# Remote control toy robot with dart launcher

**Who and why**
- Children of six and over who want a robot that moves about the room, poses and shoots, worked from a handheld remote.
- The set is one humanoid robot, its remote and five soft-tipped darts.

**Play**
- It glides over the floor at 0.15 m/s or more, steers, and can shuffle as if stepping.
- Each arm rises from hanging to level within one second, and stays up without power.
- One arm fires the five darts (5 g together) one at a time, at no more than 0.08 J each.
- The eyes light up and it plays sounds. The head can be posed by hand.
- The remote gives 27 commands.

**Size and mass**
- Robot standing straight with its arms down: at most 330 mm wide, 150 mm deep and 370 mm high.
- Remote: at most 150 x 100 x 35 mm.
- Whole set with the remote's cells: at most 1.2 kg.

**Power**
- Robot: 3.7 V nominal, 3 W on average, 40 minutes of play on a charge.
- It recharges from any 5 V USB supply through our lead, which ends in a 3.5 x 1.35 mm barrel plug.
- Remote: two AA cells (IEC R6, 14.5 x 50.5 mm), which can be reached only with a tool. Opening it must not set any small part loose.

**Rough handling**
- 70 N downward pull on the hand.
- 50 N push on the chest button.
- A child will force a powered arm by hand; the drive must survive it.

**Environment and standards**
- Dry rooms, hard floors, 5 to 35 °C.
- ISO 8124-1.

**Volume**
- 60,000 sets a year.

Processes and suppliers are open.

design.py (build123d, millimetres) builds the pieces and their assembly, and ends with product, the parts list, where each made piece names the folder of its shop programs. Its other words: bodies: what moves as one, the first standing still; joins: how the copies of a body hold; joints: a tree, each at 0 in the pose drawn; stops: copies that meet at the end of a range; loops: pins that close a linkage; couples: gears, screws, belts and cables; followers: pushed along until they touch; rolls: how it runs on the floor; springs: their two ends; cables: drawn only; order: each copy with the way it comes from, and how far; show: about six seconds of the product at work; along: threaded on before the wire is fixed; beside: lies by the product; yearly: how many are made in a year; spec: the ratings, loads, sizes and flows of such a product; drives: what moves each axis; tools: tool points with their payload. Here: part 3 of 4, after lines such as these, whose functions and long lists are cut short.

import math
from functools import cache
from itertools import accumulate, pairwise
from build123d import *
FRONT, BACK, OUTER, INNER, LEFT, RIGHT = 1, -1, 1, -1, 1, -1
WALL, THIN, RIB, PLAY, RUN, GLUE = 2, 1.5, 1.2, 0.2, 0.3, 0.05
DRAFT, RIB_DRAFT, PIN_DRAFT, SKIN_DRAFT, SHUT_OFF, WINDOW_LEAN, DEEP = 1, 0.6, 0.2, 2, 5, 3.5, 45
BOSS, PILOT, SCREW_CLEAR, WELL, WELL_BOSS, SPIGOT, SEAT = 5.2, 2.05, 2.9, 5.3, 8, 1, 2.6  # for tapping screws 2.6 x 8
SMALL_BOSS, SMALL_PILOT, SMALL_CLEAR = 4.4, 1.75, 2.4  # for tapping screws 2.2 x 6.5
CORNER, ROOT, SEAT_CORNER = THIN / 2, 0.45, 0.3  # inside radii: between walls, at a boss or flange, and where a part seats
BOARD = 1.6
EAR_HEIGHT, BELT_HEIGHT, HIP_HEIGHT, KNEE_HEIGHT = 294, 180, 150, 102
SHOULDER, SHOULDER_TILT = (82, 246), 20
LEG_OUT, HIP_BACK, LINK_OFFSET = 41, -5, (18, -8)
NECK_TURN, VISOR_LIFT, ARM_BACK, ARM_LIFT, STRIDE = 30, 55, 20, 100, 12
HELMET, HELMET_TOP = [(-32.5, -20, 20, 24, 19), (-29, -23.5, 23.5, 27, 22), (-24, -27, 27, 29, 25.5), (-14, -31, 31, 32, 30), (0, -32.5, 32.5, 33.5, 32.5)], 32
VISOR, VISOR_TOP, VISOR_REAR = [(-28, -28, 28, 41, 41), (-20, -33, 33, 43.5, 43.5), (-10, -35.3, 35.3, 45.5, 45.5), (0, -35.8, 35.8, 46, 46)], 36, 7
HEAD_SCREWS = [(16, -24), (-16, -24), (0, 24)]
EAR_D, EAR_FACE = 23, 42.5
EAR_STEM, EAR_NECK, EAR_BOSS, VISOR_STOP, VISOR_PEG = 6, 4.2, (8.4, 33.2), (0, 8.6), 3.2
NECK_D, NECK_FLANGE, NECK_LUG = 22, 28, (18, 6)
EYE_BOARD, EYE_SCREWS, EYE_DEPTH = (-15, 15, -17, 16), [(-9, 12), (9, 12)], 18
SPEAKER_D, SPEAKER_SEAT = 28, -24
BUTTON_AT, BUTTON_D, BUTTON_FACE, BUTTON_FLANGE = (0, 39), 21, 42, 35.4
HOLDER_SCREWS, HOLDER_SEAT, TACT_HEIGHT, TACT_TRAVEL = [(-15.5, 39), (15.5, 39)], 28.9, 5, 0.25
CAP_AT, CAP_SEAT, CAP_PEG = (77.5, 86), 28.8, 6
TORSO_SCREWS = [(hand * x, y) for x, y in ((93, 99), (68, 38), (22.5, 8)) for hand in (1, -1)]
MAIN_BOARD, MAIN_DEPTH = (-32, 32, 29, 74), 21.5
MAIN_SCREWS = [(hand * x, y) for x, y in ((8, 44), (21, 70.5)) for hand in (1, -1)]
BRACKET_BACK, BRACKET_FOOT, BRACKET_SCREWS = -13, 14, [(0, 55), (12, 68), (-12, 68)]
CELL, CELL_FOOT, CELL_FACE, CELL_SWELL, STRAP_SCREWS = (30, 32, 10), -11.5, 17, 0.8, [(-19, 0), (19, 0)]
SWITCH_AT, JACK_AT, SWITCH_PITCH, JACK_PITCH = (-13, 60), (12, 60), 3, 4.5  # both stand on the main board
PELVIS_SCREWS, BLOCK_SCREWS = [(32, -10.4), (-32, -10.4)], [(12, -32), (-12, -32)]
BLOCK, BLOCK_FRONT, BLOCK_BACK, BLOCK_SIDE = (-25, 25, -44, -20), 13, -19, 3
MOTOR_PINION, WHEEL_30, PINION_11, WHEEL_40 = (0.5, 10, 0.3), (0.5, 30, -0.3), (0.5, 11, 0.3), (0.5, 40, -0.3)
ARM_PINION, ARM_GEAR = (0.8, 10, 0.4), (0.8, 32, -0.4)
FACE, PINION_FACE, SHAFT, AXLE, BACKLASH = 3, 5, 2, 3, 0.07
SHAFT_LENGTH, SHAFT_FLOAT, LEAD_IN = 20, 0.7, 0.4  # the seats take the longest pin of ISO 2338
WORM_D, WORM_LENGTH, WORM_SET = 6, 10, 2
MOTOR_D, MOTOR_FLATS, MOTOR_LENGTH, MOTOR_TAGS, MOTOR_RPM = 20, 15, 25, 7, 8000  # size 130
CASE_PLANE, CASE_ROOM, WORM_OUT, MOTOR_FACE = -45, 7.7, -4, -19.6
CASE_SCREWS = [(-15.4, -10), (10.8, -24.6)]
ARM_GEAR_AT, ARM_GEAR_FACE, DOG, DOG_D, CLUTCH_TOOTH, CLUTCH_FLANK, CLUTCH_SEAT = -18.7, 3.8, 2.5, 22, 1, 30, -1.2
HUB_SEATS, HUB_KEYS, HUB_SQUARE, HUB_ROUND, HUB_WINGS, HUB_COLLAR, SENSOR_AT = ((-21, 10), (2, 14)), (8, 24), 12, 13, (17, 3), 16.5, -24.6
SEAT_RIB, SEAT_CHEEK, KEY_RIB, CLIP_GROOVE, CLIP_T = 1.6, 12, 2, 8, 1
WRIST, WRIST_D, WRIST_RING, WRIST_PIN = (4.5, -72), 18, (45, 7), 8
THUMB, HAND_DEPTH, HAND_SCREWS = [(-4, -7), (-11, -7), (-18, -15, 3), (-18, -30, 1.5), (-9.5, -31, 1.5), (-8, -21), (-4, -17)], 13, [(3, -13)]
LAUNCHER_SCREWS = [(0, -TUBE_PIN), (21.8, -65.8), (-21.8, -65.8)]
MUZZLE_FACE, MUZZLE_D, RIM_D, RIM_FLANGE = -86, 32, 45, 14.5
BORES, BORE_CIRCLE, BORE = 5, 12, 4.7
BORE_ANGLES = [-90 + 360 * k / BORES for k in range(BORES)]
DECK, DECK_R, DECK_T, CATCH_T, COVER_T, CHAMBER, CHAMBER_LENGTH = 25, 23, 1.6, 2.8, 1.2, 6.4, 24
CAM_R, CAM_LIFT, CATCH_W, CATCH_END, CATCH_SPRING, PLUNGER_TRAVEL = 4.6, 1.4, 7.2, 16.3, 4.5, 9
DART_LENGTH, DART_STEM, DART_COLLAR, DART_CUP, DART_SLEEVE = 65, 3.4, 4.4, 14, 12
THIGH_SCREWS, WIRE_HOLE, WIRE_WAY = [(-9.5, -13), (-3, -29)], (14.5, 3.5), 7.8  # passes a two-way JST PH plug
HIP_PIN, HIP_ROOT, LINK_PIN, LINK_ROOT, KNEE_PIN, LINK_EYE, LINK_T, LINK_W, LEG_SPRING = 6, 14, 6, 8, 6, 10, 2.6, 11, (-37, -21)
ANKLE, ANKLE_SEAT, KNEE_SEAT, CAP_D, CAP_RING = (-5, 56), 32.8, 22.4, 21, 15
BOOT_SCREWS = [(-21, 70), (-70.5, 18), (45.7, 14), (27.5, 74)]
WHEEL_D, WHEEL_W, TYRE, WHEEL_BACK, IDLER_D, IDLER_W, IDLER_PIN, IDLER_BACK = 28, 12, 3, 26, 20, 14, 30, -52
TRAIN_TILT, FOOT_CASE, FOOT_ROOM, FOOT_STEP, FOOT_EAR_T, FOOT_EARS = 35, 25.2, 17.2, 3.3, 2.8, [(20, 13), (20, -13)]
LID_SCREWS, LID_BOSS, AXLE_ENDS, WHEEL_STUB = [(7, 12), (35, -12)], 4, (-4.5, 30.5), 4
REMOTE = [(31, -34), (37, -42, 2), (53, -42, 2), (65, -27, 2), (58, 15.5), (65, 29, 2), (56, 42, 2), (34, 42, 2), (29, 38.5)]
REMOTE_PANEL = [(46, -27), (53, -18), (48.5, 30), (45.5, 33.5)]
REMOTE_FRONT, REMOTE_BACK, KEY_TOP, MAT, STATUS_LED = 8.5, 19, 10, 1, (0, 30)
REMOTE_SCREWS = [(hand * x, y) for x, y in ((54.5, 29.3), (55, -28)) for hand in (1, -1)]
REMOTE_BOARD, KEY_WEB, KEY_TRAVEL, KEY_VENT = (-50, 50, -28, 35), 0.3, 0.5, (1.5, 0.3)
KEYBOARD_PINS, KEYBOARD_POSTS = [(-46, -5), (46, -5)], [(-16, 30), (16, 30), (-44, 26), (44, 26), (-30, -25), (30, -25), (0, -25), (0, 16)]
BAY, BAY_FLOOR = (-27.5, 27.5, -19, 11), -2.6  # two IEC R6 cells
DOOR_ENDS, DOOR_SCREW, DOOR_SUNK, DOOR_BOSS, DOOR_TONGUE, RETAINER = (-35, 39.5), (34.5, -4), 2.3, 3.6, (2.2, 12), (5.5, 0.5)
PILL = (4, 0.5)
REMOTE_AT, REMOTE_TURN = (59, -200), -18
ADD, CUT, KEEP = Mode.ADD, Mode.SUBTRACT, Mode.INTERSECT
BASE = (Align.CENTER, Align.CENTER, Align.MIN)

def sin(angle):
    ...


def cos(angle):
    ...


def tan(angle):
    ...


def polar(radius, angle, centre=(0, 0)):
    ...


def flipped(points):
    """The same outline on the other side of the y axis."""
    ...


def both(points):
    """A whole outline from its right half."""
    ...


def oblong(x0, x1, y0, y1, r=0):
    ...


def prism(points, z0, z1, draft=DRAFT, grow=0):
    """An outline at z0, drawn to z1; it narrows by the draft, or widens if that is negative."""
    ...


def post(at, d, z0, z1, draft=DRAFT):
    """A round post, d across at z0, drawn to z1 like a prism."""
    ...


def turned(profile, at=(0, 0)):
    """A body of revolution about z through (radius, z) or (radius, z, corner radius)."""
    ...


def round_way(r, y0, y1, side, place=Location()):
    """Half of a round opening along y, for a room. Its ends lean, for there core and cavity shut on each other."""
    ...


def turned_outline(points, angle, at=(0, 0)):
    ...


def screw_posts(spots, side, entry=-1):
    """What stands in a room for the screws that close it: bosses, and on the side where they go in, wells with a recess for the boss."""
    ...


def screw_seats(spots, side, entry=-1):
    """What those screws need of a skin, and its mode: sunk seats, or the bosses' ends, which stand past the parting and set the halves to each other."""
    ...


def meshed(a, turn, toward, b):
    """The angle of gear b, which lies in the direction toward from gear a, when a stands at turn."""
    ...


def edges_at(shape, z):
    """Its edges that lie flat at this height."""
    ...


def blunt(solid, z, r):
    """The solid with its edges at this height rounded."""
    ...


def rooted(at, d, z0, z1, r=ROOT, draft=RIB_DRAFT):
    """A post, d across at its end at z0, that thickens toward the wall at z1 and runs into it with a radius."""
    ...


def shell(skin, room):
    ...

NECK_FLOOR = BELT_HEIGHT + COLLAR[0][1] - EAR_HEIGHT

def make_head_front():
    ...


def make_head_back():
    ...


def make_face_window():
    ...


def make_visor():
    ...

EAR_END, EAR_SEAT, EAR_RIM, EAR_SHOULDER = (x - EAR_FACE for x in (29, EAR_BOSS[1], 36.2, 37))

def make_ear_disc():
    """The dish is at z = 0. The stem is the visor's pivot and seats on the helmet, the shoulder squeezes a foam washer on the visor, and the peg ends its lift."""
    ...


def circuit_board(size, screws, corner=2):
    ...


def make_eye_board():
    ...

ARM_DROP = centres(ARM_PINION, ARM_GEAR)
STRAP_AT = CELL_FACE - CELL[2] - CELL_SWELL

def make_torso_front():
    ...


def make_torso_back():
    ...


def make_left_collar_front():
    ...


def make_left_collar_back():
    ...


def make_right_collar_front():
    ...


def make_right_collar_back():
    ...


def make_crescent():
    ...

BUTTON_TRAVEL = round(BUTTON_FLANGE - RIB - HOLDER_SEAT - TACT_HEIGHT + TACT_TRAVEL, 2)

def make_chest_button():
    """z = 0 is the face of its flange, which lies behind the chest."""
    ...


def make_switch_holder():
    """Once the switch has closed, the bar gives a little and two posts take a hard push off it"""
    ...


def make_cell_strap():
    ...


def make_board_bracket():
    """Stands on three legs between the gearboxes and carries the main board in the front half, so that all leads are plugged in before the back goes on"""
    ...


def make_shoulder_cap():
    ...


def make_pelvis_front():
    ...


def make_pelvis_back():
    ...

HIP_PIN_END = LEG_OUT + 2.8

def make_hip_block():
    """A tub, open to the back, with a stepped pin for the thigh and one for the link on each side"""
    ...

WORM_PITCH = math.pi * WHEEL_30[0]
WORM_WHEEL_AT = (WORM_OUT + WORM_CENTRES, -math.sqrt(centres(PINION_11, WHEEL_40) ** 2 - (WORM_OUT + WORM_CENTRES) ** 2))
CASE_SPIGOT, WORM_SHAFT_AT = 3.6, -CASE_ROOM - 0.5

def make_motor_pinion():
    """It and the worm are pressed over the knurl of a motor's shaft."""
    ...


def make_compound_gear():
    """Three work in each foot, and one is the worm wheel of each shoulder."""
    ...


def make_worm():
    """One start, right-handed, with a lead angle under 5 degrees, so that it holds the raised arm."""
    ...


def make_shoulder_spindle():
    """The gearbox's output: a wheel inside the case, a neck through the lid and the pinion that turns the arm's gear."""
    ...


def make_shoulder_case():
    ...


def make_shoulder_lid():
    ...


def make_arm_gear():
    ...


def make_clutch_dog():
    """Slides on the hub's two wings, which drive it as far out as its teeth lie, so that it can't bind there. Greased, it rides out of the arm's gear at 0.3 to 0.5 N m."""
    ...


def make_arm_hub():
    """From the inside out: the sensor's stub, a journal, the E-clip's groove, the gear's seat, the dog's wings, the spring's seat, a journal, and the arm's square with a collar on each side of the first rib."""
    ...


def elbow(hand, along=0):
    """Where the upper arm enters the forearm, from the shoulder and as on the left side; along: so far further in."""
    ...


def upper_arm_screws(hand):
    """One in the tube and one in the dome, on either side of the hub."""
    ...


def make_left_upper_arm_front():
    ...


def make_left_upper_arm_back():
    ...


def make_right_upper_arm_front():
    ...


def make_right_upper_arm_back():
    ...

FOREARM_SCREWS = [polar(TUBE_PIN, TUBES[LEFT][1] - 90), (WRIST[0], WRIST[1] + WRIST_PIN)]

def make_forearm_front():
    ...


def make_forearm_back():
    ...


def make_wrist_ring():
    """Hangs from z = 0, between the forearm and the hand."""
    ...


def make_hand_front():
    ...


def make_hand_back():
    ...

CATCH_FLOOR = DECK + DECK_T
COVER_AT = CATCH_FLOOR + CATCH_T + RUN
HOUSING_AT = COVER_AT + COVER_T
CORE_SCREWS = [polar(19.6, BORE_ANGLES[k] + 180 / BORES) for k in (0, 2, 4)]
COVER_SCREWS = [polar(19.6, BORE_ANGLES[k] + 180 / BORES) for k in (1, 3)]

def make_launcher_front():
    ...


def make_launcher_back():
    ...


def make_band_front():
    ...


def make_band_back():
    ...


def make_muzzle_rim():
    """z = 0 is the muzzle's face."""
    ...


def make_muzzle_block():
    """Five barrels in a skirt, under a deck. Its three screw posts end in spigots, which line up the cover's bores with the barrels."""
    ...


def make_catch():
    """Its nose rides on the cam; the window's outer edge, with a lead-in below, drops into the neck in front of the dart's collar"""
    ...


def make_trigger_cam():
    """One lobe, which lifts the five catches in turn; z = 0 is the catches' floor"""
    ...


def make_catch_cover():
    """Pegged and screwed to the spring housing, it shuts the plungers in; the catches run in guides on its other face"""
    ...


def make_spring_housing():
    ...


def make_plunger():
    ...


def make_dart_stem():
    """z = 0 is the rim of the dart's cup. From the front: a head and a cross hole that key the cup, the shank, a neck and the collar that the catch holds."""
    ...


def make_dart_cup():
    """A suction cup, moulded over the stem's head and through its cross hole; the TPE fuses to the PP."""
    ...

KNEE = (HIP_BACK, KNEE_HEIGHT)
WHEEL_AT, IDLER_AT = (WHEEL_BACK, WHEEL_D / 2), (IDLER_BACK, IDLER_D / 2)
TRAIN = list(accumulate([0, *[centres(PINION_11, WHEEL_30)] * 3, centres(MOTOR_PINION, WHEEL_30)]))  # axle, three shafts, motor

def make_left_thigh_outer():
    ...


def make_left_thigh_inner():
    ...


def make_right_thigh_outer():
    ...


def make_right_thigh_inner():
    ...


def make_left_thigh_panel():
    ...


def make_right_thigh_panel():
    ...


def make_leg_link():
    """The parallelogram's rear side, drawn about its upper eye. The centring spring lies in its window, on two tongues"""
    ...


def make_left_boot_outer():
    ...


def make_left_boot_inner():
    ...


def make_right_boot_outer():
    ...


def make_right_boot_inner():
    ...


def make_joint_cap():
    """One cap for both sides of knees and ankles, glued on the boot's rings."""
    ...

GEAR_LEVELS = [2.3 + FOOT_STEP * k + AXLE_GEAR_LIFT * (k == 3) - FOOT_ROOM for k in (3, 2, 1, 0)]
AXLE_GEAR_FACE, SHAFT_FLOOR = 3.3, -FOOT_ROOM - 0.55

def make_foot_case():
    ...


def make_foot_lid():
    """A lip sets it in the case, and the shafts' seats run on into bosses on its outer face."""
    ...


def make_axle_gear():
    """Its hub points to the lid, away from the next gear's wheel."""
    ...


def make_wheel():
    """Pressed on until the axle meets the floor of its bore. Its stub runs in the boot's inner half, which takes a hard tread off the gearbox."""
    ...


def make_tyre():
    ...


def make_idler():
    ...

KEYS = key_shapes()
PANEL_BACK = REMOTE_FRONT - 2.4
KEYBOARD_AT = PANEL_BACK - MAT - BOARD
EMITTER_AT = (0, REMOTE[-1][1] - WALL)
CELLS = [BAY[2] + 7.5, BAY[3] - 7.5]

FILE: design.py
CELL_AXIS = BAY_FLOOR - 7.25


def remote_form(side, wall):
    depth = (REMOTE_FRONT if side == FRONT else REMOTE_BACK) - (wall and (2.4 if side == FRONT else wall))
    edge = 0.4 if wall else 1.2
    with BuildPart() as form:
        add(prism(both(REMOTE), 0, side * (depth - edge), DRAFT, -wall))
        add(prism(both(REMOTE), side * (depth - edge), side * depth, 40, -wall - (depth - edge) * tan(DRAFT)))
    return form.part


def bay_walls():
    """The battery bay from inside the case: a box on the ledge that backs the door's rebate, and the ledge's ramp down to the floor"""
    ledge, top = 2 * THIN - REMOTE_BACK, BAY_FLOOR + THIN
    with BuildPart() as walls:
        add(blunt(prism(oblong(*BAY, 1), top, ledge - 1, -RIB_DRAFT, THIN), top, CORNER + THIN))
        add(prism(DOOR, ledge, ledge - THIN, -60, THIN + PLAY))
        fillet([edge for edge in edges_at(walls.part, ledge) if edge in walls.part.faces().filter_by(Plane.XY).sort_by(Axis.Z)[1].inner_wires()[0].edges()], CORNER)
    return walls.part


@cache
def remote_tools(side):
    with BuildPart() as skin:
        add(remote_form(side, 0))
        add(prism([(-9, 37), (9, 37), (8, 39.6), (3.5, 40.6), (-3.5, 40.6), (-8, 39.6)], 0, side * 5.5, 5))
        if side == FRONT:
            add(prism(both(REMOTE_PANEL), REMOTE_FRONT - 0.8, REMOTE_FRONT + 1, -35), mode=CUT)
            add([prism(turned_outline(points, 0, at), PANEL_BACK - 0.5, REMOTE_FRONT, -DRAFT, PLAY) for at, points in KEYS] + [post(STATUS_LED, 3.4, REMOTE_FRONT, PANEL_BACK - 0.5)], mode=CUT)
            add([post((hand * x, y), 1.4, REMOTE_FRONT + 0.1, REMOTE_FRONT - 0.4, 10) for x, y in ((51, 35.5), (50.5, 32.5)) for hand in (1, -1)], mode=CUT)
        else:
            add([post(at, 3.5, 0, KEYBOARD_AT) for at in KEYBOARD_PINS + KEYBOARD_POSTS])  # press the board on the keymat
            add([post(at, SMALL_CLEAR - PLAY, KEYBOARD_AT, KEYBOARD_AT + 1.4, 3) for at in KEYBOARD_PINS])
            add(blunt(prism(oblong(*BAY, 1), BAY_FLOOR, -REMOTE_BACK - 1, -RIB_DRAFT), BAY_FLOOR, CORNER), mode=CUT)
            add(blunt(prism(DOOR, THIN - REMOTE_BACK, -REMOTE_BACK - 1, -DRAFT, 2 * PLAY), THIN - REMOTE_BACK, SEAT_CORNER), mode=CUT)
            steps = ((WELL_BOSS + 0.6, DOOR_BOSS), (RETAINER[0] + 0.5, DOOR_BOSS + RETAINER[1] + PLAY), (PILOT - 0.1, DOOR_SUNK + 9))
            add([post(DOOR_SCREW, d, deep - REMOTE_BACK, -REMOTE_BACK, -RIB_DRAFT) for d, deep in steps], mode=CUT)
            add([prism(oblong(BAY[0] + 0.1, BAY[0] + 2.4, y - 1.5, y + 1.5), BAY_FLOOR - CORNER, -0.5) for y in CELLS], mode=CUT)
        add(**screw_seats(REMOTE_SCREWS, side))
    with BuildPart() as room:
        add(remote_form(side, WALL))
        add(round_way(2.6, -2, 5, side, Pos(*EMITTER_AT)))
        add(screw_posts(REMOTE_SCREWS, side), mode=CUT)
        if side == BACK:
            add(bay_walls(), mode=CUT)
            add([rooted(at, WELL_BOSS + 2 * (REMOTE_BACK - WALL) * tan(RIB_DRAFT) - 0.1, WALL + 1 - REMOTE_BACK, WALL - REMOTE_BACK) for at in REMOTE_SCREWS], mode=CUT)
            add([rooted(DOOR_SCREW, d, high - REMOTE_BACK, low - REMOTE_BACK) for d, high, low in ((WELL_BOSS + 3.2, DOOR_BOSS + WALL, 2 * THIN), (BOSS, DOOR_SUNK + 10.2, DOOR_BOSS + WALL))], mode=CUT)
            add(prism(oblong(TONGUE[0][0], BAY[0] - 2 * THIN + 0.5, TONGUE[0][1], TONGUE[2][1]), THIN - REMOTE_BACK, 3 * THIN - REMOTE_BACK, -3, 2 * PLAY))
            add([rooted(at, 3.6, 0, WALL - REMOTE_BACK) for at in KEYBOARD_PINS + KEYBOARD_POSTS], mode=CUT)
    return skin.part, room.part


DOOR = oblong(*DOOR_ENDS, BAY[2] - 1.5, BAY[3] + 1.5, 2)
TONGUE = oblong(DOOR_ENDS[0] - DOOR_TONGUE[0], DOOR_ENDS[0] + DOOR_TONGUE[0], DOOR_SCREW[1] - DOOR_TONGUE[1] / 2, DOOR_SCREW[1] + DOOR_TONGUE[1] / 2)


def make_remote_front():
    return shell(*remote_tools(FRONT))


def make_remote_back():
    return shell(*remote_tools(BACK))

def door_hollows():
    """The well that sinks the screw's head, and the room under the tongue."""
    return [post(DOOR_SCREW, WELL, DOOR_SUNK, 0, -DRAFT), prism(oblong(DOOR_ENDS[0] - 4, DOOR_ENDS[0] + 0.1, TONGUE[0][1] - 0.1, TONGUE[2][1] + 0.1), THIN + 0.15, 0, -3)]


def make_battery_door():
    """A tongue hooks under the case at one end. The screw at the other stays in the door, by a retainer pushed on behind"""
    with BuildPart() as door:
        add(prism(DOOR, 0, THIN))
        add([post(DOOR_SCREW, WELL_BOSS, DOOR_BOSS, 0.5, -DRAFT), prism(TONGUE, 1, 2 * THIN)])
        add([*door_hollows(), post(DOOR_SCREW, SCREW_CLEAR, DOOR_SUNK, DOOR_BOSS, -DRAFT)], mode=CUT)
    return door.part


def key_hollows():
    """The hollow under each key, and under each row an air channel that vents them to the mat's edges"""
    (wide, deep), rows = KEY_VENT, sorted({y for (_, y), _ in KEYS})
    return ([prism(turned_outline(points, 0, at), 0, MAT - KEY_WEB, 0, 0.6) for at, points in KEYS]
            + [prism(oblong(*REMOTE_BOARD[:2], y - wide / 2, y + wide / 2), 0, deep, 0) for y in rows])


def keymat_form():
    """z = 0 lies on the board. Each key hangs over a hollow on a thin web, which is its spring."""
    top = KEY_TOP - PANEL_BACK + MAT
    with BuildPart() as mat:
        add(prism(oblong(*REMOTE_BOARD, 2), 0, MAT, 0, -1))
        add([prism(turned_outline(points, 0, at), MAT, top, 3) for at, points in KEYS])
        add(key_hollows() + [post(STATUS_LED, 4.4, 0, MAT)], mode=CUT)
    return mat.part


def key_pills():
    return [Pos(*at, KEY_TRAVEL) * carbon_pill() for at, _ in KEYS]


def make_keymat():
    """Each key is moulded over a conductive carbon pill"""
    with BuildPart() as mat:
        add(keymat_form())
        add(key_pills(), mode=CUT)
    return mat.part


def make_remote_board():
    return circuit_board(REMOTE_BOARD, KEYBOARD_PINS)


def make_main_board():
    return circuit_board(MAIN_BOARD, MAIN_SCREWS)


# ---------------------------------------------------------------- springs: (wire, outer diameter, active coils, free length, fitted length)
SPRINGS = {"Clutch spring": (1.6, 20.8, 2.5, 21.5, CLUTCH_SEAT - ARM_GEAR_AT - ARM_GEAR_FACE - DOG), "Leg spring": (0.5, 6, 7, 17.5, LEG_SPRING[1] - LEG_SPRING[0]),
           "Plunger spring": (0.5, 5.6, 11, 26, CHAMBER_LENGTH + 0.1 - WALL), "Catch spring": (0.25, 2.6, 5, 5.8, CATCH_SPRING)}


def make_spring(name):
    wire, outer, _, _, fitted = SPRINGS[name]
    with BuildPart() as spring:
        Cylinder(outer / 2, fitted, align=BASE)
        Cylinder(outer / 2 - wire, fitted, align=BASE, mode=CUT)
    return spring.part


# ---------------------------------------------------------------- bought parts
def lathe_part(*profiles):
    with BuildPart() as part:
        add([turned(profile) for profile in profiles])
    return part.part


def block_part(*boxes):
    with BuildPart() as part:
        for x0, x1, y0, y1, z0, z1 in boxes:
            add(prism(oblong(x0, x1, y0, y1), z0, z1, 0))
    return part.part


def tapping_screw(d, length, head, high):
    with BuildPart() as screw:
        add(turned([(0, -length), (0.1 * d, -length), (d / 2, 0.8 * d - length), (d / 2, 0), (head / 2, 0), (head / 2, 0.55 * high), (head / 3, high), (0, high)]))
        with Locations((0, 0, high)):
            Box(0.9 * d, 0.25 * d, high, mode=CUT)
            Box(0.25 * d, 0.9 * d, high, mode=CUT)
    return screw.part


def dowel(d, length):
    return lathe_part([(0, 0), (0.4 * d, 0), (d / 2, 0.1 * d), (d / 2, length - 0.1 * d), (0.4 * d, length), (0, length)])


def knurled(d, z0, z1, *zones):
    """A shaft with a straight knurl, raised by 4 % of d a side, in each zone."""
    crests = [polar(d * (0.54 if k % 2 else 0.48), 15 * k) for k in range(24)]
    with BuildPart() as shaft:
        add(dowel(d, z1 - z0).moved(Pos(0, 0, z0)))
        add([prism(crests, *zone, 0) for zone in zones])
    return shaft.part


def flat_ring(bore, outer, thick):
    return lathe_part([(bore / 2, 0), (outer / 2, 0), (outer / 2, thick), (bore / 2, thick)])


def e_clip():
    with BuildPart() as clip:
        add(flat_ring(CLIP_GROOVE, 16, CLIP_T))
        add(prism([(0, -3.25), (9, -5), (9, 5), (0, 3.25)], -1, 2, 0), mode=CUT)
    return clip.part


def motor_can():
    """Size 130, with its front face at z = 0 and two solder tags behind."""
    with BuildPart() as can:
        with BuildSketch():
            Circle(MOTOR_D / 2)
            Rectangle(MOTOR_D, MOTOR_FLATS, mode=KEEP)
        extrude(amount=-MOTOR_LENGTH)
        fillet(edges_at(can.part, 0), 0.5)  # the can is deep drawn
        add([post((0, 0), 6, 0, 1.6, 0), post((0, 0), 10, -MOTOR_LENGTH, -MOTOR_LENGTH - 2, 0)])
        add([prism(oblong(x - 0.2, x + 0.2, -1, 1), -MOTOR_LENGTH, -MOTOR_LENGTH - 2, 0) for x in (-MOTOR_TAGS, MOTOR_TAGS)])
        add(post((0, 0), SHAFT + 0.06, 1.6, -MOTOR_LENGTH + 2, 0), mode=CUT)
    return can.part


def gearmotor_case():
    """Size N20, with its front face at z = 0."""
    with BuildPart() as case:
        add(prism(oblong(-6, 6, -5, 5), 0, -9, 0))
        with BuildSketch(Plane.XY.offset(-9)):
            Circle(6)
            Rectangle(12, 10, mode=KEEP)
        extrude(amount=-15)
        add([post((0, 0), 4, 0, 0.7, 0), *(prism(oblong(x - 0.2, x + 0.2, -0.8, 0.8), -24, -26, 0) for x in (-3.5, 3.5))])
        add(post((0, 0), 3.06, 0.7, -5, 0), mode=CUT)
    return case.part


def gearmotor_shaft():
    with BuildPart() as shaft:
        add(post((0, 0), 3, -4.9, 10, 0))
        add(prism(oblong(1, 2, -2, 2), 1, 11, 0), mode=CUT)
    return shaft.part


def sensor_case():
    with BuildPart() as case:
        add(prism(oblong(-6, 6, -6.5, 5.5, 1), -0.4, 2.2, 0))
        add([post((0, 0), 6.1, -1, 3, 0), post((0, 0), 8.1, 0.3, 1.5, 0)], mode=CUT)
    return case.part


def sensor_rotor():
    with BuildPart() as rotor:
        add([post((0, 0), 6, -0.4, 2.2, 0), post((0, 0), 8, 0.35, 1.45, 0)])
        with BuildSketch(Plane.XY.offset(-1)):
            Circle(2)
            with Locations((2.55, 0)):
                Rectangle(2, 5, mode=CUT)
        extrude(amount=4, mode=CUT)
    return rotor.part


def tact_case():
    with BuildPart() as case:
        add(block_part((-3, 3, -3, 3, 0, 3.5), (-1.2, -0.8, -0.4, 0.4, -3, 0), (0.8, 1.2, -0.4, 0.4, -3, 0)))
        add([post((0, 0), 3.6, 3.5, 2, 0), post((0, 0), 4.6, 2.8, 2 - TACT_TRAVEL, 0)], mode=CUT)
    return case.part


def charging_socket():
    """Stands upright on a board at z = 0; its pins are not drawn"""
    with BuildPart() as socket:
        add([prism(oblong(-3.5, 3.5, -3, 3), 0, 10, 0), post((0, 0), 4.8, 10, 13.5, 0)])
        add(turned([(0.65, 4), (1.9, 4), (1.9, 13.5), (0.65, 13.5)]), mode=CUT)
    return socket.part


def carbon_pill():
    return lathe_part([(0, 0), (PILL[0] / 2, 0), (PILL[0] / 2, PILL[1]), (0, PILL[1])])


def cell_contact(spring):
    """A plate of 11 x 11 on z = 0, with a conical spring or a dimple."""
    with BuildPart() as contact:
        add(block_part((-5.5, 5.5, -5.5, 5.5, 0, 0.4), (-1, 1, 5.5, 9.5, 0.15, 0.4)))
        add(contact_tip(spring))
    return contact.part


def contact_tip(spring, at=(0, 0)):
    return turned([(3.2, 0.4), (4, 0.4), (2.8, CELL_GAP), (2, CELL_GAP)] if spring else [(0, 0.4), (2.5, 0.4), (2, 0.9), (0, 0.9)], at)


CELL_GAP = BAY[1] - BAY[0] - 50.3 - 0.9 - 2 * GLUE


def cell_bridge():
    half = (CELLS[1] - CELLS[0]) / 2
    with BuildPart() as bridge:
        add(block_part((-half - 5.5, half + 5.5, -5.5, 5.5, 0, 0.4)))
        add([contact_tip(True, (half, 0)), contact_tip(False, (-half, 0))])
    return bridge.part


# ---------------------------------------------------------------- places
HANDS = (LEFT, RIGHT)
FLIP, FACING, SIDEWAYS = Rot(180, 0, 0), Location(Plane.XZ), Location(Plane.YZ)
TORSO, HEAD = Pos(0, 0, BELT_HEIGHT) * FACING, Pos(0, 0, EAR_HEIGHT) * FACING
ARM = {hand: Pos(hand * SHOULDER[0], 0, SHOULDER[1]) * FACING for hand in HANDS}
ELBOW = {hand: ARM[hand] * Pos(hand * elbow(hand)[0], elbow(hand)[1]) for hand in HANDS}
HAND_PLACE = ELBOW[LEFT] * Pos(*WRIST)
CORE = Pos(ELBOW[RIGHT].position) * Pos(0, 0, MUZZLE_FACE)
AXIS = {hand: Rot(0, 0, 90 - 90 * hand) * Location(Plane((SHOULDER[0], 0, SHOULDER[1]), x_dir=(0, 1, 0), z_dir=(cos(SHOULDER_TILT), 0, -sin(SHOULDER_TILT)))) for hand in HANDS}
CASE = {hand: AXIS[hand] * Pos(0, -ARM_DROP, CASE_PLANE) for hand in HANDS}
ARM_MOTOR = {hand: CASE[hand] * Pos(WORM_OUT, MOTOR_FACE) * Rot(-90, 0, 0) for hand in HANDS}
BOOT = {hand: Pos(hand * LEG_OUT, 0, 0) * SIDEWAYS for hand in HANDS}
HIP = {hand: BOOT[hand] * Pos(HIP_BACK, HIP_HEIGHT) for hand in HANDS}
REMOTE_PLACE = Pos(*REMOTE_AT) * Rot(0, 0, REMOTE_TURN) * Rot(-DRAFT, 0, 0) * FACING * Pos(0, -REMOTE[1][1])


def on_leg(frame, at, out, hand, outward=True):
    """A place at the distance out from the leg's middle, with z pointing outward or inward."""
    return frame[hand] * Pos(*at, hand * out) * (Location() if (hand == LEFT) == outward else FLIP)


DRIVE = {hand: BOOT[hand] * Pos(*WHEEL_AT, hand * FOOT_CASE) * Rot(0, 0, 180 - TRAIN_TILT) * (Location() if hand == LEFT else FLIP) for hand in HANDS}
FOOT_MOTOR = {hand: DRIVE[hand] * Pos(TRAIN[-1], 0, -FOOT_ROOM - THIN) for hand in HANDS}
BARREL = [CORE * Rot(0, 0, a) for a in BORE_ANGLES]
CAM_REST = 90

# Each gear stands with its teeth in its neighbour's gaps.
SPINDLE_TURN = meshed(ARM_GEAR, 0, -90, ARM_PINION)
WORM_WHEEL_TURN = meshed(WHEEL_40, SPINDLE_TURN, math.degrees(math.atan2(*WORM_WHEEL_AT[::-1])), PINION_11)
WORM_TURN = 360 * (MOTOR_FACE + WORM_SET - WORM_WHEEL_AT[1]) / WORM_PITCH - (180 - WORM_WHEEL_TURN) * WHEEL_30[1]
FOOT_TURNS = list(accumulate([PINION_11] * 3 + [MOTOR_PINION], lambda turn, pinion: meshed(WHEEL_30, turn, 0, pinion), initial=0))
ARM_RATIO = WHEEL_30[1] * WHEEL_40[1] / PINION_11[1] * ARM_GEAR[1] / ARM_PINION[1]
FOOT_RATIO = (WHEEL_30[1] / PINION_11[1]) ** 3 * WHEEL_30[1] / MOTOR_PINION[1]


def from_behind(frame, spots, z=-SEAT):
    return [frame * Pos(*at, z) * FLIP for at in spots]


# Where the screws go, by the joint that they close.
SCREWS = {"head": from_behind(HEAD, HEAD_SCREWS), "torso": from_behind(TORSO, TORSO_SCREWS), "pelvis": from_behind(TORSO, PELVIS_SCREWS),
          "hip block": from_behind(TORSO, BLOCK_SCREWS, BLOCK_FRONT - WALL), "forearm": from_behind(ELBOW[LEFT], FOREARM_SCREWS), "hand": from_behind(HAND_PLACE, HAND_SCREWS),
          "launcher": from_behind(ELBOW[RIGHT], LAUNCHER_SCREWS), "core": [CORE * Pos(*at, HOUSING_AT + THIN) for at in CORE_SCREWS], "remote": from_behind(REMOTE_PLACE, REMOTE_SCREWS),
          "bracket": from_behind(TORSO, BRACKET_SCREWS, BRACKET_FOOT - SEAT + SPIGOT), "door": from_behind(REMOTE_PLACE, [DOOR_SCREW], DOOR_SUNK - REMOTE_BACK)}
SMALL_SCREWS = {"eye board": from_behind(HEAD, EYE_SCREWS, EYE_DEPTH - BOARD), "holder": from_behind(TORSO, HOLDER_SCREWS, HOLDER_SEAT - WALL),
                "strap": from_behind(TORSO, STRAP_SCREWS, STRAP_AT - THIN), "main board": from_behind(TORSO, MAIN_SCREWS, -MAIN_DEPTH - BOARD),
                "cover": from_behind(CORE, COVER_SCREWS, COVER_AT)}
SIDE = {LEFT: "left", RIGHT: "right"}
for hand, side in SIDE.items():
    SCREWS[f"{side} upper arm"] = from_behind(ARM[hand], [(hand * x, y) for x, y in upper_arm_screws(hand)])
    SCREWS[f"{side} hip"] = [on_leg(HIP, (0, 0), HIP_PIN_END - LEG_OUT + 0.8, hand)]
    SCREWS[f"{side} thigh"] = [on_leg(HIP, at, -SEAT, hand, False) for at in THIGH_SCREWS]
    SCREWS[f"{side} boot"] = [on_leg(BOOT, at, -SEAT, hand, False) for at in BOOT_SCREWS]
    SCREWS[f"{side} foot drive"] = from_behind(DRIVE[hand], FOOT_EARS, -FOOT_EAR_T)
    SMALL_SCREWS[f"{side} gearbox"] = [CASE[hand] * Pos(*at, THIN + SPIGOT) for at in CASE_SCREWS]
    SMALL_SCREWS[f"{side} foot lid"] = [DRIVE[hand] * Pos(*at, THIN) for at in LID_SCREWS]

# Cable ties hold the leads that cross a joint to a screw boss. Each is drawn as a plain loop, with its leads toward +x
TIE_LOOP, TIE_WIDTH = 7.4, 2.5


def tie_place(frame, at, toward, z):
    return frame * Pos(*at, z - TIE_WIDTH / 2) * Rot(0, 0, toward) * Pos((TIE_LOOP - BOSS) / 2 - (abs(z) + SPIGOT + TIE_WIDTH / 2) * tan(RIB_DRAFT), 0)


TIES = {"eyes": tie_place(HEAD, HEAD_SCREWS[0], 135, 5), "speaker": tie_place(HEAD, HEAD_SCREWS[1], 45, 5), "launcher": tie_place(ARM[RIGHT], flipped(upper_arm_screws(RIGHT))[-1], -70, 3),
        **{f"{side} foot": tie_place(BOOT[hand], BOOT_SCREWS[0], 0, 6 * hand) for hand, side in SIDE.items()}, "shoulder": tie_place(TORSO, TORSO_SCREWS[3], 90, 6)}

DART_SLOPE = math.degrees(math.atan((DART_CUP - DART_STEM) / 2 / (DART_LENGTH - 1.2)))
DARTS = [Pos(*REMOTE_AT) * Rot(0, 0, REMOTE_TURN - 12) * Pos(16 * k - 28, 28, DART_CUP / 2 * cos(DART_SLOPE) + 0.05) * Rot(-90 - DART_SLOPE, 0, 0) for k in range(BORES)]
CELL_ENDS = [REMOTE_PLACE * Pos(x, y, CELL_AXIS) * Rot(0, way * 90, 0) for x, y, way in ((BAY[0] + GLUE + CELL_GAP, CELLS[0], 1), (BAY[1] - GLUE - CELL_GAP, CELLS[1], -1))]
CONTACTS = [REMOTE_PLACE * Location(Plane((x, y, CELL_AXIS), x_dir=(0, way, 0), z_dir=(way, 0, 0))) for x, y, way in ((BAY[0] + GLUE, CELLS[0], 1), (BAY[0] + GLUE, CELLS[1], 1))]
BRIDGE = REMOTE_PLACE * Location(Plane((BAY[1] - GLUE, sum(CELLS) / 2, CELL_AXIS), x_dir=(0, 1, 0), z_dir=(-1, 0, 0)))

if __name__ == "__main__":
    screw, small_screw, shaft, can, rotor = tapping_screw(2.6, 8, 4.9, 2.1), tapping_screw(2.2, 6.5, 4.2, 1.8), dowel(SHAFT, SHAFT_LENGTH), motor_can(), knurled(SHAFT, 2.1 - MOTOR_LENGTH, 9.5, (2.6, 8.5))
    ear, shoulder_cap, joint_cap, compound, catch, plunger = make_ear_disc(), make_shoulder_cap(), make_joint_cap(), make_compound_gear(), make_catch(), make_plunger()
    dart_stem, dart_cup, tie = make_dart_stem(), make_dart_cup(), flat_ring(TIE_LOOP, TIE_LOOP + 2, TIE_WIDTH)
    springs = {name: make_spring(name) for name in SPRINGS}

    def pair(piece, place):
        """A piece that both sides share: the left copy, then the right."""
        return [place(hand) * piece for hand in HANDS]

    assembly = Compound(children=[
        TORSO * make_torso_front(),  # Torso front-1
        TORSO * make_torso_back(),  # Torso back-1
        TORSO * make_left_collar_front(),  # Left collar front-1
        TORSO * make_right_collar_front(),  # Right collar front-1
        TORSO * make_left_collar_back(),  # Left collar back-1
        TORSO * make_right_collar_back(),  # Right collar back-1
        TORSO * make_crescent(),  # Crescent-1
        *pair(shoulder_cap, lambda hand: TORSO * Pos(hand * CAP_AT[0], CAP_AT[1], CAP_SEAT) * Rot(0, 0, -45 * hand)),  # Shoulder cap
        TORSO * Pos(*BUTTON_AT, BUTTON_FLANGE) * make_chest_button(),  # Chest button-1
        TORSO * Pos(*BUTTON_AT, HOLDER_SEAT) * make_switch_holder(),  # Switch holder-1
        TORSO * Pos(*BUTTON_AT, HOLDER_SEAT) * tact_case(),  # Button switch-1
        TORSO * Pos(*BUTTON_AT, HOLDER_SEAT) * lathe_part([(0, 2), (2.25, 2), (2.25, 2.8), (1.75, 2.8), (1.75, TACT_HEIGHT), (0, TACT_HEIGHT)]),  # Button switch stem-1
        TORSO * Pos(0, CELL_FOOT, CELL_FACE) * block_part((-CELL[0] / 2, CELL[0] / 2, 0, CELL[1], -CELL[2], 0)),  # Lithium cell-1
        TORSO * Pos(0, 0, STRAP_AT) * make_cell_strap(),  # Cell strap-1
        TORSO * Pos(0, 0, STRAP_AT) * block_part((-10, 10, -3.5, 3.5, 0, 1.2)),  # Cell pad-1
        TORSO * make_board_bracket(),  # Board bracket-1
        TORSO * Pos(0, 0, -MAIN_DEPTH - BOARD) * make_main_board(),  # Main board-1
        TORSO * Pos(*SWITCH_AT, -MAIN_DEPTH - BOARD) * FLIP * block_part((-5.8, 5.8, -3, 3, 0, 5.5), (0, 2.9, -1.45, 1.45, 5.5, 15.5)),  # Power switch-1
        TORSO * Pos(*JACK_AT, -MAIN_DEPTH - BOARD) * FLIP * charging_socket(),  # Charging socket-1
        TORSO * make_pelvis_front(),  # Pelvis front-1
        TORSO * make_pelvis_back(),  # Pelvis back-1
        TORSO * make_hip_block(),  # Hip block-1

        HEAD * make_head_front(),  # Head front-1
        HEAD * make_head_back(),  # Head back-1
        HEAD * make_face_window(),  # Face window-1
        HEAD * Pos(0, 0, -VISOR_REAR) * make_visor(),  # Visor-1
        *pair(ear, lambda hand: HEAD * Pos(hand * EAR_FACE, 0) * Rot(0, hand * 90, 0)),  # Ear disc
        *pair(flat_ring(EAR_STEM, 11, 2.5), lambda hand: HEAD * Pos(hand * (EAR_FACE + EAR_SHOULDER + 0.5), 0) * Rot(0, -hand * 90, 0)),  # Visor friction washer
        Pos(0, 0, EAR_HEIGHT + (NECK_FLOOR + HELMET[0][0] - 2.5) / 2) * flat_ring(NECK_D + 0.5, 30, 2.5),  # Neck friction washer-1
        HEAD * Pos(0, 0, EYE_DEPTH - BOARD) * make_eye_board(),  # Eye board-1
        HEAD * Pos(0, 0, SPEAKER_SEAT) * lathe_part([(0, 1.5), (12, 0.6), (12, 0), (SPEAKER_D / 2, 0), (SPEAKER_D / 2, 2), (12, 2.2), (7, 4), (7, 6), (0, 6)]),  # Speaker-1

        *pair(make_shoulder_case(), CASE.get),  # Shoulder case
        *pair(make_shoulder_lid(), CASE.get),  # Shoulder lid
        *pair(can, ARM_MOTOR.get),  # Motor
        *pair(rotor, ARM_MOTOR.get),  # Motor shaft
        *pair(make_worm(), lambda hand: ARM_MOTOR[hand] * Pos(0, 0, WORM_SET) * Rot(0, 0, WORM_TURN)),  # Worm
        *pair(shaft, lambda hand: CASE[hand] * Pos(*WORM_WHEEL_AT, WORM_SHAFT_AT + 0.1)),  # Gear shaft
        *pair(compound, lambda hand: CASE[hand] * Pos(*WORM_WHEEL_AT, -FACE / 2) * Rot(0, 0, WORM_WHEEL_TURN)),  # Compound gear
        *pair(make_shoulder_spindle(), lambda hand: CASE[hand] * Rot(0, 0, SPINDLE_TURN)),  # Shoulder spindle
        *pair(make_arm_hub(), AXIS.get),  # Arm hub
        *pair(make_arm_gear(), lambda hand: AXIS[hand] * Pos(0, 0, ARM_GEAR_AT)),  # Arm gear
        *pair(make_clutch_dog(), lambda hand: AXIS[hand] * Pos(0, 0, ARM_GEAR_AT + ARM_GEAR_FACE)),  # Clutch dog
        *pair(springs["Clutch spring"], lambda hand: AXIS[hand] * Pos(0, 0, ARM_GEAR_AT + ARM_GEAR_FACE + DOG)),  # Clutch spring
        *pair(e_clip(), lambda hand: AXIS[hand] * Pos(0, 0, ARM_GEAR_AT - CLIP_T - 0.03)),  # E-clip
        *pair(sensor_case(), lambda hand: AXIS[hand] * Pos(0, 0, SENSOR_AT)),  # Shoulder potentiometer
        *pair(sensor_rotor(), lambda hand: AXIS[hand] * Pos(0, 0, SENSOR_AT)),  # Potentiometer rotor

        ARM[LEFT] * make_left_upper_arm_front(),  # Left upper arm front-1
        ARM[LEFT] * make_left_upper_arm_back(),  # Left upper arm back-1
        ARM[RIGHT] * make_right_upper_arm_front(),  # Right upper arm front-1
        ARM[RIGHT] * make_right_upper_arm_back(),  # Right upper arm back-1
        ELBOW[LEFT] * make_forearm_front(),  # Forearm front-1
        ELBOW[LEFT] * make_forearm_back(),  # Forearm back-1
        HAND_PLACE * Pos(0, -0.4) * Rot(-90, 0, 0) * make_wrist_ring(),  # Wrist ring-1
        HAND_PLACE * make_hand_front(),  # Hand front-1
        HAND_PLACE * make_hand_back(),  # Hand back-1
        ELBOW[RIGHT] * make_launcher_front(),  # Launcher front-1
        ELBOW[RIGHT] * make_launcher_back(),  # Launcher back-1
        ELBOW[RIGHT] * make_band_front(),  # Band front-1
        ELBOW[RIGHT] * make_band_back(),  # Band back-1
        CORE * make_muzzle_rim(),  # Muzzle rim-1
        CORE * make_muzzle_block(),  # Muzzle block-1
        CORE * Pos(0, 0, COVER_AT) * make_catch_cover(),  # Catch cover-1
        CORE * Pos(0, 0, HOUSING_AT) * make_spring_housing(),  # Spring housing-1
        CORE * Pos(0, 0, HOUSING_AT) * FLIP * gearmotor_case(),  # Launcher gearmotor-1
        CORE * Pos(0, 0, HOUSING_AT) * Rot(0, 0, CAM_REST) * FLIP * gearmotor_shaft(),  # Gearmotor shaft-1
        CORE * Pos(0, 0, CATCH_FLOOR + 0.1) * Rot(0, 0, CAM_REST) * make_trigger_cam(),  # Trigger cam-1
        *[barrel * Pos(0, 0, CATCH_FLOOR + 0.1) * catch for barrel in BARREL],  # Catch
        *[barrel * Pos(CATCH_END, 0, CATCH_FLOOR + 1.5) * Rot(0, 90, 0) * springs["Catch spring"] for barrel in BARREL],  # Catch spring
        *[barrel * Pos(BORE_CIRCLE, 0, HOUSING_AT) * plunger for barrel in BARREL],  # Plunger
        *[barrel * Pos(BORE_CIRCLE, 0, HOUSING_AT + WALL) * springs["Plunger spring"] for barrel in BARREL],  # Plunger spring

        HIP[LEFT] * make_left_thigh_outer(),  # Left thigh outer-1
        HIP[LEFT] * make_left_thigh_inner(),  # Left thigh inner-1
        HIP[LEFT] * make_left_thigh_panel(),  # Left thigh panel-1
        HIP[RIGHT] * make_right_thigh_outer(),  # Right thigh outer-1
        HIP[RIGHT] * make_right_thigh_inner(),  # Right thigh inner-1
        HIP[RIGHT] * make_right_thigh_panel(),  # Right thigh panel-1
        *pair(flat_ring(2.7, 8, 0.8), lambda hand: on_leg(HIP, (0, 0), HIP_PIN_END - LEG_OUT, hand)),  # Hip washer
        *pair(make_leg_link(), lambda hand: HIP[hand] * Pos(*LINK_OFFSET)),  # Leg link
        *pair(springs["Leg spring"], lambda hand: HIP[hand] * Pos(LINK_OFFSET[0], LEG_SPRING[0]) * Rot(-90, 0, 0)),  # Leg spring
        BOOT[LEFT] * make_left_boot_outer(),  # Left boot outer-1
        BOOT[LEFT] * make_left_boot_inner(),  # Left boot inner-1
        BOOT[RIGHT] * make_right_boot_outer(),  # Right boot outer-1
        BOOT[RIGHT] * make_right_boot_inner(),  # Right boot inner-1
        *[on_leg(BOOT, at, side * seat, hand, side == OUTER) * joint_cap for hand in HANDS for side in (OUTER, INNER) for at, seat in ((KNEE, KNEE_SEAT), (ANKLE, ANKLE_SEAT))],  # Joint cap
        *pair(make_foot_case(), DRIVE.get),  # Foot case
        *pair(make_foot_lid(), DRIVE.get),  # Foot lid
        *pair(can, FOOT_MOTOR.get),  # Motor
        *pair(rotor, FOOT_MOTOR.get),  # Motor shaft
        *pair(make_motor_pinion(), lambda hand: DRIVE[hand] * Pos(TRAIN[-1], 0, GEAR_LEVELS[-1]) * Rot(0, 0, FOOT_TURNS[-1])),  # Motor pinion
        *[DRIVE[hand] * Pos(u, 0, SHAFT_FLOOR + 0.1) * shaft for hand in HANDS for u in TRAIN[1:4]],  # Gear shaft
        *[DRIVE[hand] * Pos(TRAIN[k], 0, GEAR_LEVELS[k]) * Rot(0, 0, FOOT_TURNS[k]) * compound for hand in HANDS for k in (1, 2, 3)],  # Compound gear
        *pair(make_axle_gear(), lambda hand: DRIVE[hand] * Pos(0, 0, GEAR_LEVELS[0])),  # Axle gear
        *pair(knurled(AXLE, *AXLE_ENDS, (-3.5, 5), (FOOT_CASE + GEAR_LEVELS[0] + 0.4, FOOT_CASE - 0.4)), lambda hand: on_leg(BOOT, WHEEL_AT, 0, hand)),  # Drive axle
        *pair(make_wheel(), lambda hand: on_leg(BOOT, WHEEL_AT, 0, hand)),  # Wheel
        *pair(make_tyre(), lambda hand: BOOT[hand] * Pos(*WHEEL_AT)),  # Tyre
        *pair(dowel(AXLE, IDLER_PIN), lambda hand: BOOT[hand] * Pos(*IDLER_AT, -IDLER_PIN / 2)),  # Idler axle
        *pair(make_idler(), lambda hand: BOOT[hand] * Pos(*IDLER_AT)),  # Idler

        REMOTE_PLACE * make_remote_front(),  # Remote front-1
        REMOTE_PLACE * make_remote_back(),  # Remote back-1
        REMOTE_PLACE * Pos(0, 0, PANEL_BACK - MAT) * make_keymat(),  # Keymat-1
        *[REMOTE_PLACE * Pos(0, 0, PANEL_BACK - MAT) * pill for pill in key_pills()],  # Carbon pill
        REMOTE_PLACE * Pos(0, 0, KEYBOARD_AT) * make_remote_board(),  # Remote board-1
        REMOTE_PLACE * Pos(*EMITTER_AT) * Rot(-90, 0, 0) * lathe_part([(0, -1), (2.9, -1), (2.9, 0), (2.5, 0), (2.5, 7.6, 2.4), (0, 7.6)]),  # Infrared LED-1
        REMOTE_PLACE * Pos(0, 0, -REMOTE_BACK) * make_battery_door(),  # Battery door-1
        REMOTE_PLACE * Pos(*DOOR_SCREW, DOOR_BOSS - REMOTE_BACK + 0.05) * flat_ring(2.6, *RETAINER),  # Screw retainer-1
        *[end * lathe_part([(0, 0), (6.75, 0), (7.15, 0.5), (7.15, 48.6), (6.75, 49.1), (2.55, 49.1), (2.55, 50.3), (0, 50.3)]) for end in CELL_ENDS],  # AA cell
        CONTACTS[0] * cell_contact(True),  # Minus contact-1
        CONTACTS[1] * cell_contact(False),  # Plus contact-1
        BRIDGE * cell_bridge(),  # Bridge contact-1
        *[place * dart_stem for place in DARTS],  # Dart stem
        *[place * dart_cup for place in DARTS],  # Dart cup

        *[place * tie for place in TIES.values()],  # Cable tie
        *[place * screw for places in SCREWS.values() for place in places],  # Screw
        *[place * small_screw for places in SMALL_SCREWS.values() for place in places],  # Small screw
    ])


# ---------------------------------------------------------------- product
def spot(place, x=0, y=0, z=0):
    return [round(v, 3) for v in (place * Pos(x, y, z)).position]


def way(place, x=0, y=0, z=0):
    return [round(v, 5) for v in (place * Pos(x, y, z)).position - place.position]


def copies(name, *numbers):
    return [f"{name}-{n}" for n in numbers]


def one(*names):
    return [f"{name}-1" for name in names]

def screws(*groups):
    """The copies that close these joints."""
    listed = [(f"{name}-{n}", group) for name, table in (("Screw", SCREWS), ("Small screw", SMALL_SCREWS))
              for n, group in enumerate((group for group, places in table.items() for _ in places), 1)]
    return [copy for copy, group in listed if group in groups]


def made(material, finish, *names):
    return {name: {"folder": name.lower().replace(" ", "_"), "material": material, "finish": finish} for name in names}


def bought(what, finish, material, grams):
    return {"bought": what, "finish": finish, "material": material, "grams": grams}


def hinge(name, on, place, axis, limits=None, **more):
    return {"name": name, "type": "hinge", "on": on, "moves": name, "at": spot(place), "axis": axis, **({"range": limits} if limits else {}), **more}


def slide(name, on, place, axis, travel, **more):
    return {"name": name, "type": "slide", "on": on, "moves": name, "at": spot(place), "axis": axis, "range": [0, travel], **more}


def put(names, toward=None, travel=60):
    return {"put": [names] if isinstance(names, str) else names, **({"from": toward, "travel": travel} if toward else {})}


def tied(name):
    return {"put": [TIE[name]], "in_place": "tied"}


def group(name, *steps):
    return {"group": name, "steps": list(steps)}


WHITE, BLUE, BLACK, SILVER, GEAR = "#eeecf2 plastic", "#0f5fe0 plastic", "#161616 plastic", "#c4c6c8 paint", "#f2efe4 plastic"
MOTOR_130, GEARMOTOR = "brushed DC motor size 130, 3.7 V 0.65 A 8000 rpm 1.6 mN m, with knurled shaft and 100 nF suppression capacitor", "brushed DC motor N20 with 298:1 gears, 3.7 V 24 rpm 0.08 N m"
POTENTIOMETER, TACT = "hollow-shaft rotary position potentiometer 10 k, 4 mm D bore", "tact switch 6 x 6 x 5, 12 V 50 mA"
pieces = {
    **made("ABS", WHITE, "Torso front", "Torso back", "Shoulder cap", "Pelvis front", "Pelvis back", "Hip block", "Head front", "Head back", "Forearm front", "Forearm back", "Hand front", "Hand back",
           "Launcher front", "Launcher back", "Left thigh outer", "Left thigh inner", "Right thigh outer", "Right thigh inner", "Left boot outer", "Left boot inner", "Right boot outer",
           "Right boot inner", "Remote front", "Remote back", "Battery door", "Switch holder", "Board bracket"),
    **made("ABS", BLUE, "Left collar front", "Right collar front", "Left collar back", "Right collar back", "Crescent", "Band front", "Band back", "Left thigh panel", "Right thigh panel", "Leg link", "Cell strap"),
    **made("ABS", BLACK, "Chest button", "Ear disc", "Shoulder case", "Shoulder lid", "Foot case", "Foot lid", "Muzzle block", "Catch cover", "Spring housing"),
    **made("ABS", SILVER, "Left upper arm front", "Left upper arm back", "Right upper arm front", "Right upper arm back", "Joint cap"),
    **made("PC", "#1b1a18 plastic", "Visor", "Face window"),  # smoked; passes the eyes' light and the remote's infrared
    **made("PC", "clear", "Wrist ring", "Muzzle rim"),
    **made("acetal (POM)", GEAR, "Motor pinion", "Compound gear", "Axle gear", "Worm", "Shoulder spindle", "Arm gear", "Arm hub", "Trigger cam", "Catch", "Plunger", "Wheel", "Idler"),
    **made("PA6", GEAR, "Clutch dog"),  # the gears, the clutches and their seats are greased with silicone grease
    **made("TPE", "black rubber", "Tyre"), **made("TPE", "#ff8a10 plastic", "Dart cup"), **made("PP", "#ffb414 plastic", "Dart stem"), **made("silicone", "#9a9c9b plastic", "Keymat"),
    **made("spring steel", "steel", *SPRINGS), **made("FR4", "green", "Main board", "Eye board", "Remote board"),
    "Screw": {"bought": "TAPPING 2.6x8"}, "Small screw": {"bought": "TAPPING 2.2x6.5"}, "E-clip": {"bought": "DIN6799 8", "flexible": True}, "AA cell": {"bought": "CELL AA"},
    "Gear shaft": {"bought": f"ISO2338 {SHAFT}x{SHAFT_LENGTH}"}, "Idler axle": {"bought": "ISO2338 3x30"}, "Drive axle": bought("knurled toy axle 3 x 35", "nickel", "steel", 1.9),
    "Visor friction washer": bought("polyurethane foam washer 6 x 11 x 2.5", "black foam", "foam", 0.04), "Neck friction washer": bought("polyurethane foam washer 22.5 x 30 x 2.5", "black foam", "foam", 0.2),
    "Cell pad": bought("self-adhesive foam pad 20 x 7 x 1.2", "black foam", "foam", 0.04), "Cable tie": bought("cable tie 2.5 x 100", GEAR, "PA6", 0.1),
    "Hip washer": bought("wide washer DIN 9021 M2.5", "zinc steel", "steel", 0.3),
    "Motor": bought(MOTOR_130, "zinc steel", "steel", 16), "Motor shaft": bought(MOTOR_130, "steel", "steel", 0.8),
    "Launcher gearmotor": bought(GEARMOTOR, "zinc steel", "steel", 9), "Gearmotor shaft": bought(GEARMOTOR, "steel", "steel", 0.8),
    "Shoulder potentiometer": bought(POTENTIOMETER, BLACK, "PA6", 0.4), "Potentiometer rotor": bought(POTENTIOMETER, GEAR, "PA6", 0.1),
    "Button switch": bought(TACT, BLACK, "PA6", 0.2), "Button switch stem": bought(TACT, BLACK, "PA6", 0.05),
    "Lithium cell": bought("high-rate lithium polymer battery 103030, 3.7 V 0.7 Ah 10 C, with 8 A protection board and 10 k thermistor", "#2456c8 plastic", "PVC", 18),
    "Power switch": bought("upright board slide switch with 10 mm knob, 12 V 0.3 A", BLACK, "PA6", 1),
    "Charging socket": bought("upright board DC socket 3.5 x 1.35, 5 V 1 A", BLACK, "PA6", 1),
    "Carbon pill": bought("conductive carbon-silicone contact pill 4 x 0.5", "black rubber", "silicone", 0.01), "Screw retainer": bought("push-on retaining washer for 2.6 screws, 5.5 x 0.5", GEAR, "PA6", 0.01),
    "Speaker": bought("speaker 28 mm, 8 ohm 0.5 W", "zinc steel", "steel", 6), "Infrared LED": bought("infrared LED 5 mm, 940 nm 50 mA 0.07 W", "clear", "epoxy", 0.3),
    "Minus contact": bought("AA battery contact with conical spring", "nickel", "steel", 0.6), "Plus contact": bought("AA battery contact plate", "nickel", "steel", 0.4),
    "Bridge contact": bought("double AA battery contact with conical spring", "nickel", "steel", 1.2),
}

AHEAD, BEHIND, ABOVE, BELOW, ACROSS = [0, -1, 0], [0, 1, 0], [0, 0, 1], [0, 0, -1], [1, 0, 0]
EVERY_BORE, PILLS = range(1, BORES + 1), copies("Carbon pill", *range(1, len(KEYS) + 1))
TIE = {name: f"Cable tie-{n}" for n, name in enumerate(TIES, 1)}
bodies = {"torso": one("Torso front", "Torso back"),  # it also takes the remote and the darts, which are loose things of their own
          "neck": one("Head front", "Head back", "Face window", "Eye board", "Speaker", "Neck friction washer") + copies("Ear disc", 1, 2) + copies("Visor friction washer", 1, 2) + [TIE["eyes"], TIE["speaker"]]
                  + screws("head", "eye board"),
          "visor": one("Visor"), "button": one("Chest button"), "button stem": one("Button switch stem"), "launcher cam": one("Trigger cam", "Gearmotor shaft")}
forearms = {LEFT: one("Forearm front", "Forearm back", "Wrist ring", "Hand front", "Hand back") + screws("forearm", "hand"),
            RIGHT: one("Launcher front", "Launcher back", "Band front", "Band back", "Muzzle rim", "Muzzle block", "Catch cover", "Spring housing", "Launcher gearmotor")
            + copies("Catch spring", *EVERY_BORE) + copies("Plunger spring", *EVERY_BORE) + [TIE["launcher"]] + screws("launcher", "core", "cover")}
joints = [hinge("neck", "torso", HEAD, ABOVE, [-NECK_TURN, NECK_TURN], holds_by=one("Neck friction washer", "Torso front")),
          hinge("visor", "neck", HEAD, [-1, 0, 0], [0, VISOR_LIFT], holds_by=one("Visor friction washer", "Visor")),
          slide("button", "torso", TORSO * Pos(*BUTTON_AT, BUTTON_FLANGE), BEHIND, BUTTON_TRAVEL, holds_by="hand"),  # the switch's own spring pushes it back
          slide("button stem", "torso", TORSO * Pos(*BUTTON_AT, HOLDER_SEAT + TACT_HEIGHT), BEHIND, TACT_TRAVEL)]
joins = [[*one(trim, "Torso " + half), "glue"] for half in ("front", "back") for trim in (f"Left collar {half}", f"Right collar {half}")] + [
    [*one(a, b), "glue"] for a, b in (("Crescent", "Torso front"), ("Face window", "Head front"), ("Speaker", "Head back"), ("Band front", "Launcher front"), ("Band back", "Launcher back"),
                                      ("Button switch", "Switch holder"), ("Cell pad", "Cell strap"),
                                      ("Infrared LED", "Remote front"), ("Minus contact", "Remote back"), ("Plus contact", "Remote back"), ("Bridge contact", "Remote back"))]
joins += [[*one(name, "Main board"), "solder"] for name in ("Power switch", "Charging socket")] + [["Screw retainer-1", *screws("door"), "press"]] + [["Keymat-1", pill, "overmould"] for pill in PILLS]
joins += [[TIE[name], f"{piece}-1", "tie"] for name, piece in (("eyes", "Head front"), ("speaker", "Head front"), ("launcher", "Right upper arm front"), ("left foot", "Left boot outer"), ("right foot", "Right boot outer"),
                                                                ("shoulder", "Torso front"))]
stops = [{"joint": "neck", "at": NECK_TURN, "between": one("Head back", "Torso back")}, {"joint": "neck", "at": -NECK_TURN, "between": one("Head front", "Torso front")},
         *({"joint": "visor", "at": end, "between": one("Visor", "Ear disc")} for end in (0, VISOR_LIFT)),
         {"joint": "button", "at": 0, "between": one("Chest button", "Torso front")}, {"joint": "button", "at": BUTTON_TRAVEL, "between": one("Chest button", "Button switch stem")}]
followers = [{"joint": "button stem", "between": one("Button switch stem", "Chest button"), "toward": -1}]
couples, loops, springs_at, drives, order = [], [], [], [], []
